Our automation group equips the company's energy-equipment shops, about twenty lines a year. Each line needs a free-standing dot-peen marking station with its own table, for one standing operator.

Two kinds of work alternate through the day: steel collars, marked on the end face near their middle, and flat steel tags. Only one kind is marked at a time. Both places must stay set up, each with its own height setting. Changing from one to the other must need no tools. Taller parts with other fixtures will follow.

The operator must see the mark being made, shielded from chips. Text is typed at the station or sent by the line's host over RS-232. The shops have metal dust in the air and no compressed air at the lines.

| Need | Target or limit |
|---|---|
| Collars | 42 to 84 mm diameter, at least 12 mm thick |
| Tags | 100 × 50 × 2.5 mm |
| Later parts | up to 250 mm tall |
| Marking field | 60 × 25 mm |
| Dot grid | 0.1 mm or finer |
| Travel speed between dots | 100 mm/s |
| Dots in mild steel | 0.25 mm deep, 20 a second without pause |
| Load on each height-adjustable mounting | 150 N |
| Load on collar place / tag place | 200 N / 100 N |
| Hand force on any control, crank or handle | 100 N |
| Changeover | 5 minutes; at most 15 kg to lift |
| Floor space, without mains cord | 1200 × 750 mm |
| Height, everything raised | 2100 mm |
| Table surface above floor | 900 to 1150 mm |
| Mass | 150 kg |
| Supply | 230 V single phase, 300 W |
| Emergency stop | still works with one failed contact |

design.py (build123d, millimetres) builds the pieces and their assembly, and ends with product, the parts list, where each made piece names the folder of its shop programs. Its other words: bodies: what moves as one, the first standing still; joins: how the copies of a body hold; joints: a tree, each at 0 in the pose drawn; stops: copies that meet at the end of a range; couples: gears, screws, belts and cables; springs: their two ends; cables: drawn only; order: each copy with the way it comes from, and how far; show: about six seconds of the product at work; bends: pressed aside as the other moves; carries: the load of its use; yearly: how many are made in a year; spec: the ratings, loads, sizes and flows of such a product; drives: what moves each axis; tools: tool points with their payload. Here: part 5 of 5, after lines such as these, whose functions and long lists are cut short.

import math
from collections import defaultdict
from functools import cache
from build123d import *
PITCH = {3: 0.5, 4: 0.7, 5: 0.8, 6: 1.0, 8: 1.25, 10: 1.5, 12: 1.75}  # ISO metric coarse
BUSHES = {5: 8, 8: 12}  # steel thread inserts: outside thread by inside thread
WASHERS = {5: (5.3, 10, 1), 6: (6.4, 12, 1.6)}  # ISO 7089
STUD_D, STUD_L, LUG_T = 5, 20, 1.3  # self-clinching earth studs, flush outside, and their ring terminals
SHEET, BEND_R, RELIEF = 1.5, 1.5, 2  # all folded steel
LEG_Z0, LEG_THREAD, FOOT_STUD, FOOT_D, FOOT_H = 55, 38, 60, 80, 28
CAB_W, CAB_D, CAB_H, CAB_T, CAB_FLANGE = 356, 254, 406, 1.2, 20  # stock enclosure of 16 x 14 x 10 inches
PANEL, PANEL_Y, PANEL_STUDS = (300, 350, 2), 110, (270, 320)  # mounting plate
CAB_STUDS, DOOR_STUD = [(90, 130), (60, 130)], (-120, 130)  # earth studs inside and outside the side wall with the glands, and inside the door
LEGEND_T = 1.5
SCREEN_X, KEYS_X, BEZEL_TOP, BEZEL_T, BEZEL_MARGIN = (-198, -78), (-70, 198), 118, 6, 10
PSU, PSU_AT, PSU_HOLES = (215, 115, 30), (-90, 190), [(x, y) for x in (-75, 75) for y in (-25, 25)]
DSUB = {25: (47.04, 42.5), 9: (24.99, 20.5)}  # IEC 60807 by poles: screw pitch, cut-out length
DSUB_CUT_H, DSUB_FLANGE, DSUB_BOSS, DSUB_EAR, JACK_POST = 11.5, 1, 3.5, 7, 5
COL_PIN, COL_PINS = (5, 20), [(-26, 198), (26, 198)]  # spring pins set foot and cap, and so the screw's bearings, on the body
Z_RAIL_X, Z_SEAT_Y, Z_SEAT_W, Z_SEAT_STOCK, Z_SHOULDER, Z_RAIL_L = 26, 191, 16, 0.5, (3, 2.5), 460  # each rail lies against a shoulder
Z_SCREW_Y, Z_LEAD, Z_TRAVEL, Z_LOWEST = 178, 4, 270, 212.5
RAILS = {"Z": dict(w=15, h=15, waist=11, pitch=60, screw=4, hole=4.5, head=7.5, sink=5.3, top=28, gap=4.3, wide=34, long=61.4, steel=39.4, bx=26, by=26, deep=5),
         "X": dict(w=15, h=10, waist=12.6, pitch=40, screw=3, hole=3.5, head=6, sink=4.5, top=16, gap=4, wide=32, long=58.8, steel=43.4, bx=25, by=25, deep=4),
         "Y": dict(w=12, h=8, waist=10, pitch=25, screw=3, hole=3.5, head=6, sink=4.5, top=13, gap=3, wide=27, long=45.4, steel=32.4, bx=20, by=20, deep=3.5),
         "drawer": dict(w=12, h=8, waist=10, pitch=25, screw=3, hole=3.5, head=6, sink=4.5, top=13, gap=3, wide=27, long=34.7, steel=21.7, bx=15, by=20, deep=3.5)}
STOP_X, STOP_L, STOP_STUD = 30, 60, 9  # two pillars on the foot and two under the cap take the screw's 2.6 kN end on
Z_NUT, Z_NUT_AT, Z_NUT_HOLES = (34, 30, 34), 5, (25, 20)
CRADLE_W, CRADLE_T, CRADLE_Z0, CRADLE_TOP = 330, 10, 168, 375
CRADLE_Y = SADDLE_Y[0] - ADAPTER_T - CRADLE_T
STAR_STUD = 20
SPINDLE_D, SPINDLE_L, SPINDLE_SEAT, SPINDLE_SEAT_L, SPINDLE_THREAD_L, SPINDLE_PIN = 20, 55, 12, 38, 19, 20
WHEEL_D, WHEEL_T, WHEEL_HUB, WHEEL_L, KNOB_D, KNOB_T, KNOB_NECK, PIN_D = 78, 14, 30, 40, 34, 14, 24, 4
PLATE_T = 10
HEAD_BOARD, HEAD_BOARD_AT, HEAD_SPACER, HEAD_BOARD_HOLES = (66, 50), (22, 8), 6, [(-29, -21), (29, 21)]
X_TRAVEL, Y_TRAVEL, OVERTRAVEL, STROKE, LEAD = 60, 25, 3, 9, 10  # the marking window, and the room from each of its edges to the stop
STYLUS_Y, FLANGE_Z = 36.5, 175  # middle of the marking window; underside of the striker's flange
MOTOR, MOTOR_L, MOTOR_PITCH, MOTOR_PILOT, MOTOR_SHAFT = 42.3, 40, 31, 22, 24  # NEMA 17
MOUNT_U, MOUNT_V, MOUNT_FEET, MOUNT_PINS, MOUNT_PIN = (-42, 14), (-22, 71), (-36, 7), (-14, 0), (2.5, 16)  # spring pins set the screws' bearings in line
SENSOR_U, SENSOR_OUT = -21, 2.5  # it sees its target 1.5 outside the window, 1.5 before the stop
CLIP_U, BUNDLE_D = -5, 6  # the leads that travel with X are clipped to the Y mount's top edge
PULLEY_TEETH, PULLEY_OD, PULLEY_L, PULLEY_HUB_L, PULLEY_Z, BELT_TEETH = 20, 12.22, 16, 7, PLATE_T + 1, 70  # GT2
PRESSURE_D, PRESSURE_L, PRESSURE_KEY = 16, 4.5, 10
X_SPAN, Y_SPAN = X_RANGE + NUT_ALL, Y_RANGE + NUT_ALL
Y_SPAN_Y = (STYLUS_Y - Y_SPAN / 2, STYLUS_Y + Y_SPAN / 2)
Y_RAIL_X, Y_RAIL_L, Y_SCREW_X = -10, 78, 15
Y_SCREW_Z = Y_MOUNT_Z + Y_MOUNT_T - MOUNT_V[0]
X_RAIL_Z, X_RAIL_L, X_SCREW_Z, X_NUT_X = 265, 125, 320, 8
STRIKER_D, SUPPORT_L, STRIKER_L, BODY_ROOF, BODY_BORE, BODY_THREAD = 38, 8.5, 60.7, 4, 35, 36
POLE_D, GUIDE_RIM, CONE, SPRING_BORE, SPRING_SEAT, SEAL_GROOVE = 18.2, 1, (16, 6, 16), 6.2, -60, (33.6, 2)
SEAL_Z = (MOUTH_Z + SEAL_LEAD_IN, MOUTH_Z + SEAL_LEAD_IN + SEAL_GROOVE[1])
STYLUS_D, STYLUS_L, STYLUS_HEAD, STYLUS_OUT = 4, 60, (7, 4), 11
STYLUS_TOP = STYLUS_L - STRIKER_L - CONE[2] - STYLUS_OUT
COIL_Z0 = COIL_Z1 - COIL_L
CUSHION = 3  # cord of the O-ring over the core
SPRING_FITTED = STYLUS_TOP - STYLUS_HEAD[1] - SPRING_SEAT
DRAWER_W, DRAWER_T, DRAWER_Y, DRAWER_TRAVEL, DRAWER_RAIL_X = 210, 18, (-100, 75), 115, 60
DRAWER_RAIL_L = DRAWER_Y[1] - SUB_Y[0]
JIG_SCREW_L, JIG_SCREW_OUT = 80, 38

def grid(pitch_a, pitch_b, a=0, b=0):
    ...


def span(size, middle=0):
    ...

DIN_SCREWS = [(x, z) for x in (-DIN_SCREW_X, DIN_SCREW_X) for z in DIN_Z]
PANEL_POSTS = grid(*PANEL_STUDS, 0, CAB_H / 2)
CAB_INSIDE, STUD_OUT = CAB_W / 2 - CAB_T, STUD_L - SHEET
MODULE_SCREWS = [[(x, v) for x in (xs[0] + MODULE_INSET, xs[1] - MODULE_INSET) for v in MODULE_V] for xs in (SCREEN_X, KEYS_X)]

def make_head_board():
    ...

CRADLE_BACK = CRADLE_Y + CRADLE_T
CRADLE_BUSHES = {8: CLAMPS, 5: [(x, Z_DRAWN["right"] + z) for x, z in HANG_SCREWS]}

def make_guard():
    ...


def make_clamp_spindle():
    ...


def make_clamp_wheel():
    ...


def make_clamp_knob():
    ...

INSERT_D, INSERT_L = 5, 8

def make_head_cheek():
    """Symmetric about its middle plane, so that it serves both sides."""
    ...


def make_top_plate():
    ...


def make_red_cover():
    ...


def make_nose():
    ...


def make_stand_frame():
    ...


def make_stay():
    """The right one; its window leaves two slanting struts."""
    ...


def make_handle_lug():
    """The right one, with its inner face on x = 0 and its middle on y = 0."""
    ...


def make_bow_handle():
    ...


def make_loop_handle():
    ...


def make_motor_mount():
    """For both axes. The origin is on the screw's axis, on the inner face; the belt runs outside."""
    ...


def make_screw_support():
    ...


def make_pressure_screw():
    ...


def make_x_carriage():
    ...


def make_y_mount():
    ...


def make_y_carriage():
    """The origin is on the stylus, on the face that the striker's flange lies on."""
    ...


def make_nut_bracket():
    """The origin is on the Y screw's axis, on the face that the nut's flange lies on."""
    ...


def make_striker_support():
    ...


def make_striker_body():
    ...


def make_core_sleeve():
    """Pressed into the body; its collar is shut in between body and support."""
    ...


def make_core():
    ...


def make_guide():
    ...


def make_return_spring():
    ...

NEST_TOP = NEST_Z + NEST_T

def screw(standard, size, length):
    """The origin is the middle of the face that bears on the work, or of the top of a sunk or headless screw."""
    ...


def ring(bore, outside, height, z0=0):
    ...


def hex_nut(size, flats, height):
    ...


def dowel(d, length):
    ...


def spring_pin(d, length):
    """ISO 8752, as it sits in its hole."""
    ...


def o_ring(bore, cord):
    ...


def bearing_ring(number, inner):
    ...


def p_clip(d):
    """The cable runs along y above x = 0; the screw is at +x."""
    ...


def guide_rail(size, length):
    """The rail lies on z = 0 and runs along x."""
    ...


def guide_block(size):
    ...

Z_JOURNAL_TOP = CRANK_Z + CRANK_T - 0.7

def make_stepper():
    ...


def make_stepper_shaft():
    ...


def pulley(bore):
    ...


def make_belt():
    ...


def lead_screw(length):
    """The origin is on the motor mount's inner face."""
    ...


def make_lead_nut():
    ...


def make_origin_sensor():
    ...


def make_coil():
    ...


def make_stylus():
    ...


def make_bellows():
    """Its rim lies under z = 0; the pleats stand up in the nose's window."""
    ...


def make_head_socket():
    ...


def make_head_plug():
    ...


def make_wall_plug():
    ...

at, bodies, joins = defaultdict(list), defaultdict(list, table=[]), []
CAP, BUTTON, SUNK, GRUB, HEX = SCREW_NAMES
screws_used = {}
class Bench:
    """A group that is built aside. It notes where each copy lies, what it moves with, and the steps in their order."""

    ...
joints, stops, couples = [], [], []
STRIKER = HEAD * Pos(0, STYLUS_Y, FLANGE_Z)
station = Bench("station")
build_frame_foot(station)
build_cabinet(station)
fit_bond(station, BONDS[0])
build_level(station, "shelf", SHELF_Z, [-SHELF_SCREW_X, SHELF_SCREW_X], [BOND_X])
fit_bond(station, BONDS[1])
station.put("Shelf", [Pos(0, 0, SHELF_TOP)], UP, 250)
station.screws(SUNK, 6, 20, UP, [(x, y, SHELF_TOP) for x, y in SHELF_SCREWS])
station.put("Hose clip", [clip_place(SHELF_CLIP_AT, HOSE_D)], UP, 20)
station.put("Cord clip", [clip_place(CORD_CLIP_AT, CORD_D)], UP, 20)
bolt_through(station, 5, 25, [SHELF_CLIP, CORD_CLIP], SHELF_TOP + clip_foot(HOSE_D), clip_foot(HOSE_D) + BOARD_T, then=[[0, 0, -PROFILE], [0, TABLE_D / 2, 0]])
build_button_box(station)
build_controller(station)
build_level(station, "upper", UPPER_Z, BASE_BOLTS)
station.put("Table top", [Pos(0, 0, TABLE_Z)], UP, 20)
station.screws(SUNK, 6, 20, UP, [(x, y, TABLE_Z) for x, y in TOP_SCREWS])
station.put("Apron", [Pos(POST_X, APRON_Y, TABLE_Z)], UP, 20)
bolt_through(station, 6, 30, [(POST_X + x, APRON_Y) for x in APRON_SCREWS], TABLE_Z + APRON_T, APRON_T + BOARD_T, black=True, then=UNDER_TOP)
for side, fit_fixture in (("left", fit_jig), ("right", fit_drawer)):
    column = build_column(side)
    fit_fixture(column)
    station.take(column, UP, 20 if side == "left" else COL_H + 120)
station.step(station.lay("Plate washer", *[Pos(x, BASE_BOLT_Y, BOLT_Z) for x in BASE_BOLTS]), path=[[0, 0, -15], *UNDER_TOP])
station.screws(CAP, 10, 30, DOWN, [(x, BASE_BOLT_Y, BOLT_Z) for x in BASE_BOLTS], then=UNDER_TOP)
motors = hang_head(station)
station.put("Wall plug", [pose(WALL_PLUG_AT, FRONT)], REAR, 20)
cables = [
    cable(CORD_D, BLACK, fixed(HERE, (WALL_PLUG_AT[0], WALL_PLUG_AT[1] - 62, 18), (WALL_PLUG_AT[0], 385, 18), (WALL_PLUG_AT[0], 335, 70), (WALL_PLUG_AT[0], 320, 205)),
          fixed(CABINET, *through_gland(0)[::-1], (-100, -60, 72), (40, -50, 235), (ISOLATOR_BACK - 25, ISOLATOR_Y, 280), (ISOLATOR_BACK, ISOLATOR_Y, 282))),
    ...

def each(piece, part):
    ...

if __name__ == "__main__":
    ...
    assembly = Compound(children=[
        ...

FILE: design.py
        at["X carriage"][0] * make_x_carriage(),  # X carriage-1
        at["X block"][0] * guide_block("X"),  # X block-1
        at["Y mount"][0] * make_y_mount(),  # Y mount-1
        *[place * part for place, part in each("Spring pin 2.5x16", spring_pin(*MOUNT_PIN))],  # Spring pin 2.5x16
        *[place * part for place, part in each("Cap screw M4x12", screw(CAP, 4, 12))],  # Cap screw M4x12
        at["Y rail"][0] * guide_rail("Y", Y_RAIL_L),  # Y rail-1
        at["Y block"][0] * guide_block("Y"),  # Y block-1
        at["Y carriage"][0] * make_y_carriage(),  # Y carriage-1
        at["Nut bracket"][0] * make_nut_bracket(),  # Nut bracket-1
        at["Y screw"][0] * lead_screw(Y_SPAN),  # Y screw-1
        at["Y nut"][0] * make_lead_nut(),  # Y nut-1
        *[place * part for place, part in each("Hex screw M4x6", screw(HEX, 4, 6))],  # Hex screw M4x6
        *[place * part for place, part in each("Motor mount", make_motor_mount())],  # Motor mount
        *[place * part for place, part in each("Bearing 608 outer", bearing_ring(608, False))],  # Bearing 608 outer
        *[place * part for place, part in each("Bearing 608 inner", bearing_ring(608, True))],  # Bearing 608 inner
        *[place * part for place, part in each("Origin sensor", make_origin_sensor())],  # Origin sensor
        *[place * part for place, part in each("Sensor nut", hex_nut(5, 8, 2.5))],  # Sensor nut
        *[place * part for place, part in each("Stepper", make_stepper())],  # Stepper
        *[place * part for place, part in each("Stepper shaft", make_stepper_shaft())],  # Stepper shaft
        *[place * part for place, part in each("Cap screw M3x14", screw(CAP, 3, 14))],  # Cap screw M3x14
        *[place * part for place, part in each("Cap screw M3x6", screw(CAP, 3, 6))],  # Cap screw M3x6
        *[place * part for place, part in each("Bearing 696 outer", bearing_ring(696, False))],  # Bearing 696 outer
        *[place * part for place, part in each("Bearing 696 inner", bearing_ring(696, True))],  # Bearing 696 inner
        *[place * part for place, part in each("Pressure screw", make_pressure_screw())],  # Pressure screw
        *[place * part for place, part in each("Screw pulley", pulley(8))],  # Screw pulley
        *[place * part for place, part in each("Set screw M3x4", screw(GRUB, 3, 4))],  # Set screw M3x4
        *[place * part for place, part in each("Motor pulley", pulley(5))],  # Motor pulley
        *[place * part for place, part in each("Belt", make_belt())],  # Belt
        at["Lead clip"][0] * p_clip(BUNDLE_D),  # Lead clip-1
        at["Striker body"][0] * make_striker_body(),  # Striker body-1
        at["Core sleeve"][0] * make_core_sleeve(),  # Core sleeve-1
        at["Core cushion"][0] * o_ring(12, CUSHION),  # Core cushion-1
        at["Striker support"][0] * make_striker_support(),  # Striker support-1
        at["Coil"][0] * make_coil(),  # Coil-1
        at["Core"][0] * make_core(),  # Core-1
        at["Guide"][0] * make_guide(),  # Guide-1
        at["Guide seal"][0] * o_ring(33, 1.5),  # Guide seal-1
        at["Return spring"][0] * make_return_spring(),  # Return spring-1
        at["Stylus"][0] * make_stylus(),  # Stylus-1
        at["X screw"][0] * lead_screw(X_SPAN),  # X screw-1
        at["X nut"][0] * make_lead_nut(),  # X nut-1
        at["Screw support"][0] * make_screw_support(),  # Screw support-1
        *[place * part for place, part in each("Head cheek", make_head_cheek())],  # Head cheek
        at["Top plate"][0] * make_top_plate(),  # Top plate-1
        at["Bow handle"][0] * make_bow_handle(),  # Bow handle-1
        *[place * part for place, part in each("Cap screw M6x12", screw(CAP, 6, 12))],  # Cap screw M6x12
        at["Head socket"][0] * make_head_socket(),  # Head socket-1
        *[place * part for place, part in each("Button screw M3x10", screw(BUTTON, 3, 10))],  # Button screw M3x10
        *[place * part for place, part in each("Spacer", ring(3.2, 6, HEAD_SPACER))],  # Spacer
        at["Head board"][0] * make_head_board(),  # Head board-1
        at["Nose"][0] * make_nose(),  # Nose-1
        *[place * part for place, part in each("Insert M4", ring(4, INSERT_D, INSERT_L, -INSERT_L))],  # Insert M4
        at["Bellows"][0] * make_bellows(),  # Bellows-1
        at["Red cover"][0] * make_red_cover(),  # Red cover-1
        *[place * part for place, part in each("Handle lug", make_handle_lug())],  # Handle lug
        *[place * part for place, part in each("Loop handle", make_loop_handle())],  # Loop handle
        *[place * part for place, part in each("Cap screw M4x16", screw(CAP, 4, 16))],  # Cap screw M4x16
        at["Stand frame"][0] * make_stand_frame(),  # Stand frame-1
        *[place * part for place, part in each("Stay", make_stay())],  # Stay
        *[place * part for place, part in each("Clamp spindle", make_clamp_spindle())],  # Clamp spindle
        *[place * part for place, part in each("Clamp wheel", make_clamp_wheel())],  # Clamp wheel
        *[place * part for place, part in each("Pin 4x24", dowel(PIN_D, 24))],  # Pin 4x24
        at["Clamp knob"][0] * make_clamp_knob(),  # Clamp knob-1
        at["Head plug"][0] * make_head_plug(),  # Head plug-1
        at["Guard"][0] * make_guard(),  # Guard-1
        *[place * part for place, part in each("Nylon washer", ring(*WASHERS[5]))],  # Nylon washer
        at["Wall plug"][0] * make_wall_plug(),  # Wall plug-1
    ])


# ================================================================ product
def made(material, finish, *names):
    return {name: {"folder": name.lower().replace(" ", "_"), "material": material, "finish": finish} for name in names}


def bought(name, material, finish, grams, *threads, **more):
    return {"bought": name, "material": material, "finish": finish, "grams": grams, **({"threads": list(threads)} if threads else {}), **more}


def thread(male, d, start, end, pitch=None):
    return {"male": male, "d": d, "pitch": pitch or PITCH[d], "from": list(start), "to": list(end)}


def axial(male, d, z0, z1, x=0, y=0, pitch=None):
    return thread(male, d, (x, y, z0), (x, y, z1), pitch)


def block_threads(size):
    r = RAILS[size]
    return [axial(False, r["screw"], r["top"], r["top"] - r["deep"], x, y) for x, y in grid(r["bx"], r["by"])]


def control(kind, name, cap, colour):
    return {f"{kind} bezel": bought(name, "zinc", "chrome", 22, axial(True, 22, -LEGEND_T - SHEET, -16, pitch=1)), cap: bought(name, "PA6", colour, 6),
            f"{kind} contacts": bought(name, "PA6", "dark grey plastic", 35, axial(False, 22, 0, -14, pitch=1))}


def flange_threads(poles):
    return [axial(False, 3, -SHEET, -SHEET - DSUB_FLANGE - DSUB_BOSS, x) for x in span(DSUB[poles][0])]


def module_threads(k):
    return [axial(False, 3, 0, BEZEL_T - 0.5, x, v) for x, v in MODULE_SCREWS[k]]


ALU, STEEL_SHEET, STAINLESS, FREE_CUTTING = "aluminium 6061-T6", "steel DC01", "stainless steel 304", "free-cutting steel 11SMnPb30"
BRIGHT, DARK, CASE_GREY = "anodised aluminium", "black anodised", "#d9dadc paint"
RAIL_KINDS = {"Z": "15, standard", "X": "miniature 15, long", "Y": "miniature 12, long", "drawer": "miniature 12, standard"}
RAIL_NAMES = {axis: f"profile rail and carriage {kind}" for axis, kind in RAIL_KINDS.items()}
THRUST = "double-row angular contact ball bearing 3201-2RS, 12 x 32 x 15.9, 7 kN static along its axis"
ENCLOSURE = "steel wall enclosure 406 x 356 x 254, IP66, with hinged door, quarter-turn lock, mounting plate and an earth stud in the door"
Z_SET, XY_SET = "trapezoidal lead screw Tr16 x 4 with machined ends, block nut and sprung second nut", "lead screw 10 x 10, five starts, with machined ends and polymer flange nut"
STEPPER, ISOLATOR = "NEMA stepper motor 17, 42 x 40, D shaft 5, 0.42 N m, 1.7 A", "isolator switch 230 V 20 A, two poles and a fixed earth terminal, 22 mm hole, lockable red handle"
INLET, M23 = "IEC 60320 C14 inlet 230 V with switch and 3.15 A fuse, and its C13 plug", "M23 connector, 19 poles, 8 A, flange socket and plug"
pieces = {
    **made("aluminium 6063-T6", BRIGHT, "Leg", "Long rail", "Low rail", "Cross rail", "Box bearer"),
    **made("phenolic laminate", "#f3f1ea plastic", "Table top", "Shelf"),
    **made(STEEL_SHEET, CASE_GREY, "Button housing", "Button panel", "Controller tray", "Controller cover"),
    **made(STEEL_SHEET, "#e4000f paint", "Red cover"),
    **made(STEEL_SHEET, "#2a2a2c paint", "Stay"),
    **made("aluminium 5052-H32", "#a01828 paint", "Name plate"),
    **made("aluminium 5052-H32", BRIGHT, "Controller cheek"),
    **made("FR4", "green plastic", "Main board", "Head board"),
    **made(ALU, BRIGHT, "Apron", "Base", "Z carriage", "Saddle", "Adapter plate", "Cradle", "Cradle hook", "Head rest", "Clamp wheel", "Clamp knob", "Back plate", "Head cheek", "Top plate", "Stand frame", "Handle lug",
           "Motor mount", "Screw support", "X carriage", "Y mount", "Y carriage", "Nut bracket", "Striker support", "Sub plate", "Front bar", "Rear bar", "Fascia", "Nest"),
    **made(ALU, DARK, "Column cap", "Crank", "Drawer", "Jig plate", "Screw post"),
    **made(ALU, "#4a4b4d paint", "Column foot"),
    **made("aluminium 6063-T6", DARK, "Column body"),
    **made("aluminium 6061-T4", "white paint", "Bow handle"),
    **made(STAINLESS, "stainless steel", "Column cover", "Rule", "Loop handle", "Drawer pull"),
    **made("stainless steel 303", "stainless steel", "Clamp spindle"),
    **made("brass C360", "brass", "Friction plate", "Pressure screw"),
    **made("phosphor bronze", "bronze", "Core sleeve"),
    **made(FREE_CUTTING, "blackened steel", "Striker body"),
    **made("case-hardening steel 16MnCr5", "blackened steel", "Core", "Guide"),
    **made("steel C45", "blackened steel", "Vee block", "Keeper"),
    **made("spring steel", "steel", "Return spring"),
    **made("PC", "clear", "Guard"),
    **made("PA12", "#26272b plastic", "Nose"),
    **screws_used,
    **{name: {"bought": size} for name, size in {
        "Lock nut M5": "ISO7040 M5", "Lock nut M6": "ISO7040 M6", "Washer M5": "ISO7089 M5", "Washer M6": "ISO7089 M6", "Earth stud": f"STUD M{STUD_D}x{STUD_L}", "Clinch nut M3": "CLINCH M3",
        "Nut M5": "ISO4032 M5", "Nut M12": "ISO4032 M12", "Sensor nut": "ISO4035 M5x0.5", "Nylon washer": "NYLON M5", "Insert M4": "INSERT M4x8",
        "Dowel 6x16": "ISO2338 6x16", "Dowel 6x24": "ISO2338 6x24", "Dowel 8x18": "ISO2338 8x18", "Pin 4x24": "ISO2338 4x24", "Magnet": "MAGNET 10x4", "Small magnet": "MAGNET 6x3",
        "Rubber foot": "FOOT 20x6", "Core cushion": "ORING 12x3", "Guide seal": "ORING 33x1.5"}.items()},
    **{f"Bearing {number} {part}": {"bought": f"BEARING {number}"} for number in (608, 696) for part in ("inner", "outer")},
    **{f"Bearing 3201 {part}": bought(THRUST, "bearing steel 100Cr6", "ground steel", grams) for part, grams in (("inner", 18), ("outer", 40))},
    "Wave washer": bought("wave spring washer 20 x 28 x 0.3, for 20 mm shaft, 40 N", "spring steel", "bright steel", 0.7, flexible=True),
    "Shim": bought("shim ring 20 x 28 x 0.5, steel, DIN 988", "steel DC01", "steel", 1.2),
    **{f"Spring pin {d}x{length}": bought(f"slotted spring pin ISO 8752 {d} x {length}, heavy duty", "spring steel", "oiled spring steel", grams) for (d, length), grams in ((MOUNT_PIN, 0.4), (COL_PIN, 1.8))},
    **{f"Thread insert M{size}": bought(f"steel thread insert M{size}, outside M{outside}, 10 long, with locking coat", "steel C45", "zinc steel", grams, axial(True, outside, 0, CRADLE_T), axial(False, size, 0, CRADLE_T))
       for (size, outside), grams in zip(BUSHES.items(), (2, 4))},
    "End washer": bought("heavy washer DIN 6340, M6, 17 x 3", "steel C45", "zinc steel", 4.6),
    "Plate washer": bought("square plate washer M10, 40 x 40 x 5", "mild steel", "zinc steel", 59),
    "Terminal strip": bought("terminal strip, 24 poles, 1.5 mm2", "PA6", "white plastic", 60),
    "Hammer nut": bought("hammer nut for profile, slot 8, M6, steel", "mild steel", "zinc steel", 4.6, axial(False, 6, 2.2, -5)),
    "T-nut": bought("T-slot nut DIN 508, slot 8, M6", "steel C45", "blackened steel", 9, axial(False, 6, 4, -6)),
    "Standoff": bought("hexagon standoff M3 x 10, female-female, brass", "brass", "brass", 1.8, axial(False, 3, 0, 5), axial(False, 3, 10, 5)),
    "Spacer": bought("aluminium round spacer M3 x 6, plain, outside 6", "aluminium", "plain aluminium", 0.3),
    "Levelling foot": bought("levelling foot 80, stud M12 x 60, 10 kN", "PA6", "light grey plastic", 150, axial(True, 12, FOOT_H + FOOT_STUD, FOOT_H)),
    "End cap": bought("end cap for profile 45 x 45", "PA6", "black plastic", 8),
    "Stop pillar": bought("male-female hexagon standoff M6 x 60 + 9, 10 across flats, steel", "free-cutting steel 11SMnPb30", "zinc steel", 40, axial(True, 6, -1.5, -STOP_STUD)),
    "Jack post": bought("male-female hexagon standoff M3 x 5 + 6, 5.5 across flats, brass", "brass", "nickel", 1.2, axial(True, 3, -0.75, -6), axial(False, 3, JACK_POST, JACK_POST - 3.5)),
    "Hose clip": bought("nylon P-clip 13 mm, 12 wide, M5, black", "PA6", "black plastic", 1.4),
    "Cord clip": bought("nylon P-clip 8 mm, 12 wide, M5, black", "PA6", "black plastic", 1),
    "Lead clip": bought("nylon P-clip 6 mm, 10 wide, M4, black", "PA6", "black plastic", 0.7),
    "Plain bush": bought("flanged composite bush 10 x 12 x 10", "bronze", "bronze", 4),
    "Z rail": bought(RAIL_NAMES["Z"], "bearing steel 100Cr6", "ground steel", round(1.45 * Z_RAIL_L)),
    "Z block": bought(RAIL_NAMES["Z"], "bearing steel 100Cr6", "ground steel", 180, *block_threads("Z")),
    **{name: bought(RAIL_NAMES[axis], "stainless steel 420", "ground steel", round(grams))
       for name, axis, grams in (("X rail", "X", 1.06 * X_RAIL_L), ("Y rail", "Y", 0.65 * Y_RAIL_L), ("Drawer rail", "drawer", 0.65 * DRAWER_RAIL_L))},
    **{name: bought(RAIL_NAMES[axis], "stainless steel 420", "ground steel", grams, *block_threads(axis)) for name, axis, grams in (("X block", "X", 92), ("Y block", "Y", 54), ("Block 12", "drawer", 34))},
    "Z screw": bought(Z_SET, "steel C45", "blackened steel", 760, axial(False, 6, Z_JOURNAL_TOP, Z_JOURNAL_TOP - 13)),
    "Z nut": bought(Z_SET, "bronze", "bronze", 300, *[thread(False, 4, (x, -Z_NUT[1] / 2, z), (x, 10 - Z_NUT[1] / 2, z)) for x, z in grid(*Z_NUT_HOLES)]),
    "Brush strip": bought("strip brush, 12 high, self-adhesive back", "PA6", "black plastic", 14),
    "Grip spindle": bought("revolving handle DIN 98, 20 x 56, M6", "mild steel", "blackened steel", 28, axial(True, 6, 0, -12)),
    "Grip": bought("revolving handle DIN 98, 20 x 56, M6", "bakelite", "black plastic", 14),
    "Star knob": bought("star knob 25, stud M5 x 20", "PA6", "black plastic", 10, axial(True, 5, 0, -STAR_STUD)),
    "Knob screw": bought("knurled knob 28, stud M8 x 80", "mild steel", "black plastic", 45, axial(True, 8, 0, -JIG_SCREW_L)),
    "Tag": bought("steel tag 100 x 50, the work", "mild steel", "steel", 97, prop=True),
    "Stepper": bought(STEPPER, "laminated steel", "black paint", 276, *[axial(False, 3, 0, -4.5, x, y) for x, y in grid(MOTOR_PITCH, MOTOR_PITCH)]),
    "Stepper shaft": bought(STEPPER, "stainless steel 303", "ground steel", 4),

    **{name: bought(f"timing pulley GT2, 20 teeth, 6 mm belt, bore {bore}", "aluminium", "plain aluminium", 5, thread(False, 3, (-8, 0, PULLEY_HUB_L / 2), (-bore / 2, 0, PULLEY_HUB_L / 2)))
       for name, bore in (("Motor pulley", 5), ("Screw pulley", 8))},
    "Belt": bought(f"timing belt round-tooth 2 mm, 6 wide, endless, {2 * BELT_TEETH} long, {BELT_TEETH} teeth", "rubber", "black rubber", 1.2),
    **{f"{axis} screw": bought(XY_SET, "stainless steel 303", "stainless steel", grams) for axis, grams in (("X", 58), ("Y", 40))},
    **{f"{axis} nut": bought(XY_SET, "acetal (POM)", "#e6d9a8 plastic", 6) for axis in "XY"},
    "Origin sensor": bought("inductive sensor M5 x 0.5, 24 V, range 2.5 mm, with lead", "stainless steel 303", "stainless steel", 4, axial(True, 5, 16, -SENSOR_OUT, pitch=0.5)),
    "Coil": bought("solenoid coil on bobbin, 24 V, 4 ohm, 16 W continuous, class F, with one-wire temperature sensor and thermal fuse", "copper", "copper", 150),
    "Stylus": bought("carbide marking pin 4 x 60, 90 degree point", "tungsten carbide", "ground steel", 12),
    "Bellows": bought("pleated leather bellows, 124 x 90, with elastic collar", "leather", "black leather", 10),
    "Head socket": bought(M23, "brass", "nickel", 45), "Head plug": bought(M23, "brass", "black plastic", 70),
    **{f"D-sub {poles} socket": bought(f"D-sub connector, {poles} poles, 5 A, panel socket and hooded plug", "zinc", "zinc steel", 0.6 * poles, *flange_threads(poles)) for poles in DSUB},
    **{f"D-sub {poles} plug": bought(f"D-sub connector, {poles} poles, 5 A, panel socket and hooded plug", "zinc", "grey plastic", 1.8 * poles) for poles in DSUB},
    "Serial port": bought("D-sub connector, 9 poles, male, for the panel, with threaded flange", "zinc", "zinc steel", 6, *flange_threads(9)),
    "Mains inlet": bought(INLET, "PA6", "black plastic", 28), "Feed plug": bought(INLET, "PVC", "black plastic", 25),
    "Wall plug": bought("European mains plug CEE 7/7, 230 V 16 A", "PVC", "black plastic", 55),
    "Power supply": bought("enclosed power supply 230 V to 24 V 8.8 A, 200 W, fanless", "aluminium", "plain aluminium", 660, *[axial(False, 4, 0, 4.5, x, y) for x, y in PSU_HOLES]),
    "Screen": bought("serial display module 4.3 inch, 480 x 272, 5 V 1.5 W, with five keys", "ABS", "black plastic", 170, *module_threads(0)),
    "Keyboard": bought("panel keyboard module PS/2, 90 keys, 5 V", "ABS", "#23252c plastic", 380, *module_threads(1)),
    **{f"Gland M{size}": bought(f"cable gland M{size} x 1.5 with lock nut", "PA6", "black plastic", size / 2, axial(True, size, 0, -9, pitch=1.5)) for size in (20, 25)},
    **{f"Gland nut M{size}": bought(f"cable gland M{size} x 1.5 with lock nut", "PA6", "black plastic", 2, axial(False, size, 0, 5, pitch=1.5)) for size in (20, 25)},
    "Earth lug": bought("ring terminal M5, 1.5 to 4 mm2", "copper", "tin", 1.5), "Rail lug": bought("ring terminal M6, 4 mm2", "copper", "tin", 2),
    "Contact washer": bought("toothed contact washer M6, 18 x 1.4", "spring steel", "zinc steel", 2.4),
    "Cabinet body": bought(ENCLOSURE, STEEL_SHEET, CASE_GREY, 5150, *[thread(True, STUD_D, (x, PANEL_Y - 8, z), (x, PANEL_Y + PANEL[2], z)) for x, z in PANEL_POSTS]),
    "Cabinet door": bought(ENCLOSURE, STEEL_SHEET, CASE_GREY, 1750, thread(True, STUD_D, *[(DOOR_STUD[0], CAB_T - CAB_D / 2 + out, DOOR_STUD[1]) for out in (STUD_OUT, 0)])),
    "Mounting plate": bought(ENCLOSURE, "galvanised steel DX51D", "zinc steel", 1650, *[thread(False, 4, (x, PANEL_Y, z), (x, PANEL_Y + PANEL[2], z)) for x, z in DIN_SCREWS]),
    **control("Emergency stop", "emergency stop button 22 mm, 40 mm head, twist release, 2 NC, 24 V", "Stop mushroom", "#e02820 plastic"),
    **control("Reset button", "push button 22 mm, blue, 1 NO, 24 V", "Blue cap", "#1c55c0 plastic"),
    **control("Selector", "selector switch 22 mm, two positions, 1 NO, 24 V", "Selector handle", "black plastic"),
    **control("Stop button", "push button 22 mm, red, 1 NC, 24 V", "Red cap", "#cf1f45 plastic"),
    **control("Start button", "push button 22 mm, green, 1 NO, 24 V", "Green cap", "#129072 plastic"),
    "Legend holder": bought("legend holder for 22 mm controls", "PA6", "black plastic", 3), "Legend": bought("blank legend 27 x 19", "ABS", "white plastic", 0.6),
    "Isolator plate": bought(ISOLATOR, "PA6", "#e8a81c plastic", 25, axial(True, 22, -CAB_T, -14, pitch=1)), "Isolator knob": bought(ISOLATOR, "PA6", "#d23820 plastic", 25),
    "Isolator body": bought(ISOLATOR, "PA6", "grey plastic", 110, axial(False, 22, 0, -14, pitch=1)),
    "DIN rail": bought("top-hat rail EN 60715, 35 x 7.5", "mild steel", "zinc steel", 55),
    "Breaker": bought("residual-current circuit breaker 230 V, two poles, C6, 30 mA, for DIN rail", "PA6", "white plastic", 230),
    "Control supply": bought("DIN rail power supply 230 V to 24 V 1.7 A, 40 W", "PC", "light grey plastic", 300),
    "Safety relay": bought("safety relay 24 V 2 W, two channels, manual reset, 3 NO, for DIN rail", "PA6", "yellow plastic", 190),
    "Contactor": bought("contactor 230 V 9 A, coil 24 V 5 W, for DIN rail", "PA6", "grey plastic", 480),
    "Terminal row": bought("terminal blocks 2.5 mm2 for DIN rail, 5.2 wide: fourteen feed-through and four earth, with end plate", "PA6", "grey plastic", 150)}
for name, plan in {"Striker body": [axial(False, BODY_THREAD, SEAL_Z[1], COIL_Z0 + 1.5, pitch=1)],
                   "Guide": [axial(True, BODY_THREAD, COIL_Z0, SEAL_Z[1], pitch=1)],
                   "Clamp spindle": [axial(True, 8, -SPINDLE_THREAD_L, 0)],
                   "Cradle": [thread(False, BUSHES[size], (x, CRADLE_Y, z), (x, CRADLE_BACK, z)) for size, points in CRADLE_BUSHES.items() for x, z in points],
                   "Pressure screw": [axial(True, PRESSURE_D, 0, PRESSURE_L, pitch=1)],
                   "Screw support": [axial(False, PRESSURE_D, PLATE_T, PLATE_T - PRESSURE_L - 1.5, pitch=1)],
                   "X carriage": [thread(False, PRESSURE_D, *[(Y_SCREW_X, Y_SPAN_Y[1] + PLATE_T - depth, Y_SCREW_Z) for depth in (0, PRESSURE_L + 1.5)], 1)]}.items():
    pieces[name]["threads"] = plan

MARK_GAP = round(FLANGE_Z + STYLUS_TOP - STYLUS_L - NEST_TOP, 1)
DOTS = [(-X_TRAVEL / 2, Y_TRAVEL / 2), (-X_TRAVEL / 6, -Y_TRAVEL / 2), (X_TRAVEL / 6, Y_TRAVEL / 2), (X_TRAVEL / 2, -Y_TRAVEL / 2)]
TURNS = -360 / Z_LEAD  # degrees of crank for each mm upward
striker_frame = Bench("", STRIKER)

product = {
    "name": "Two-column dot-peen marking station",
    "yearly": 20,
    "pieces": pieces,
    "bodies": dict(bodies),
    "joins": joins,  # the head shakes: its screws, set screws and pressure screws go in with medium threadlocker, which is not listed
    "joints": joints,
    "stops": stops,
    "couples": couples,
    "springs": [{"copy": "Return spring-1", "from": ["Y carriage", striker_frame.point(0, 0, SPRING_SEAT)], "to": ["stylus", striker_frame.point(0, 0, SPRING_SEAT + SPRING_FITTED)]}],
    "bends": [["Bellows-1", f"{piece}-1"] for piece in ("Striker body", "Coil", "Core", "Stylus")],
    # X, Y: 0.42 N m through a 10 mm lead at 57%: 150 N at most, half of it at 600 rpm; 0.05 mm a full step.
    # Strike: a reluctance solenoid of 620 turns and 20 mH, 3 N at 2 A and 24 N at the end of a pulse. 10 ms throw core and pin over the 4.3 mm gap with 60 mJ,
    #   for a dot 0.3 deep in mild steel; the spring holds their 0.7 N up with 2.3 N, and has them back after 20 ms.
    #   Such a dot leaves 0.64 J in the coil: 24 a second are 15 W of its 16. Light dots (8 ms, 2 mm gap, 24 mJ) leave 0.42 J: 36 a second. The controller slows down when the coil's sensor reads 100 C.
    # The stroke of 9 ends on the guide; with the head down, the work ends it sooner. Both Z axes are cranked by hand.
    "drives": [*[{"joint": axis, "by": motors[axis], "rated": 75, "peak": 150, "speed": 100, "brake": False} for axis in "XY"],
               {"joint": "strike", "by": ["Coil-1", "Core-1"], "rated": 3, "peak": 24, "speed": 1350, "brake": False}],
    "tools": [{"on": "Stylus-1", "at": striker_frame.point(0, 0, STYLUS_TOP - STYLUS_L), "payload_kg": 0}],
    # 230 V, 6 A: wall plug, isolator, 30 mA residual-current breaker; then the control supply, and through the contactor the controller's fused inlet.
    # Earth: by the isolator's fixed terminal to the terminal row; from there to the cabinet's studs, and on to its door and to both back rails that the cords pass; by the feed cord to the controller's tray, cover and supply.
    #   Columns, head and buttons carry 24 V only.
    # 24 V, 1.7 A from the control supply: the mushroom's two NC contacts and the reset button work the safety relay. One of its contacts drops the contactor. Another, by the terminal row and the 9-pole D-sub,
    #   drops the main board's relay, so that motors and coil stay dead however the controller is fed.
    # 24 V, 8.8 A from the controller's supply, behind that relay: X and Y steppers (1.7 A, 0.7 A at rest; one bridge a phase, 0.9 W each, on thermal vias) and the coil
    #   (pulses of 5.2 A, 4 A fuse; two MOSFETs and two diodes give its energy back), all by the 25-pole D-sub, the head hose, the M23 connector and the head board.
    # 24 V, 0.2 A behind a resettable fuse: both origin sensors (inputs), by the same way. The coil's temperature sensor and the head's memory share one core.
    # 24 V, 0.2 A behind another: start, stop, both selectors (inputs) and the relay's loop, by the 9-pole D-sub and the terminal row.
    # 5 V, 1 A from the main board's converter: processor, file memory, clock, RS-232 port, screen and keyboard. The closed, fanless controller sheds its 14 W through the steel case, 8 K over the room.
    "cables": cables,
    "order": station.steps,
    "show": [{"move": {"right crank": 140 * TURNS, "left crank": 140 * TURNS, "drawer": DRAWER_TRAVEL}, "seconds": 1.3},
             {"move": {"drawer": 0}, "seconds": 0.6},
             {"move": {"right crank": 0, "left crank": 0}, "seconds": 1.3},
             *[step for x, y in DOTS for step in ({"move": {"X": x, "Y": y}, "seconds": 0.4}, {"move": {"strike": MARK_GAP}, "seconds": 0.1}, {"move": {"strike": 0}, "seconds": 0.1})],
             {"move": {"X": 0, "Y": 0}, "seconds": 0.4}],
    "carries": [{"on": ["Adapter plate-1"], "newtons": 150}, {"on": ["Jig plate-1"], "newtons": 200}, {"on": ["Nest-1"], "newtons": 100}],
    "spec": {"grams": 110000,
             "volts": 230, "watts": 300}}
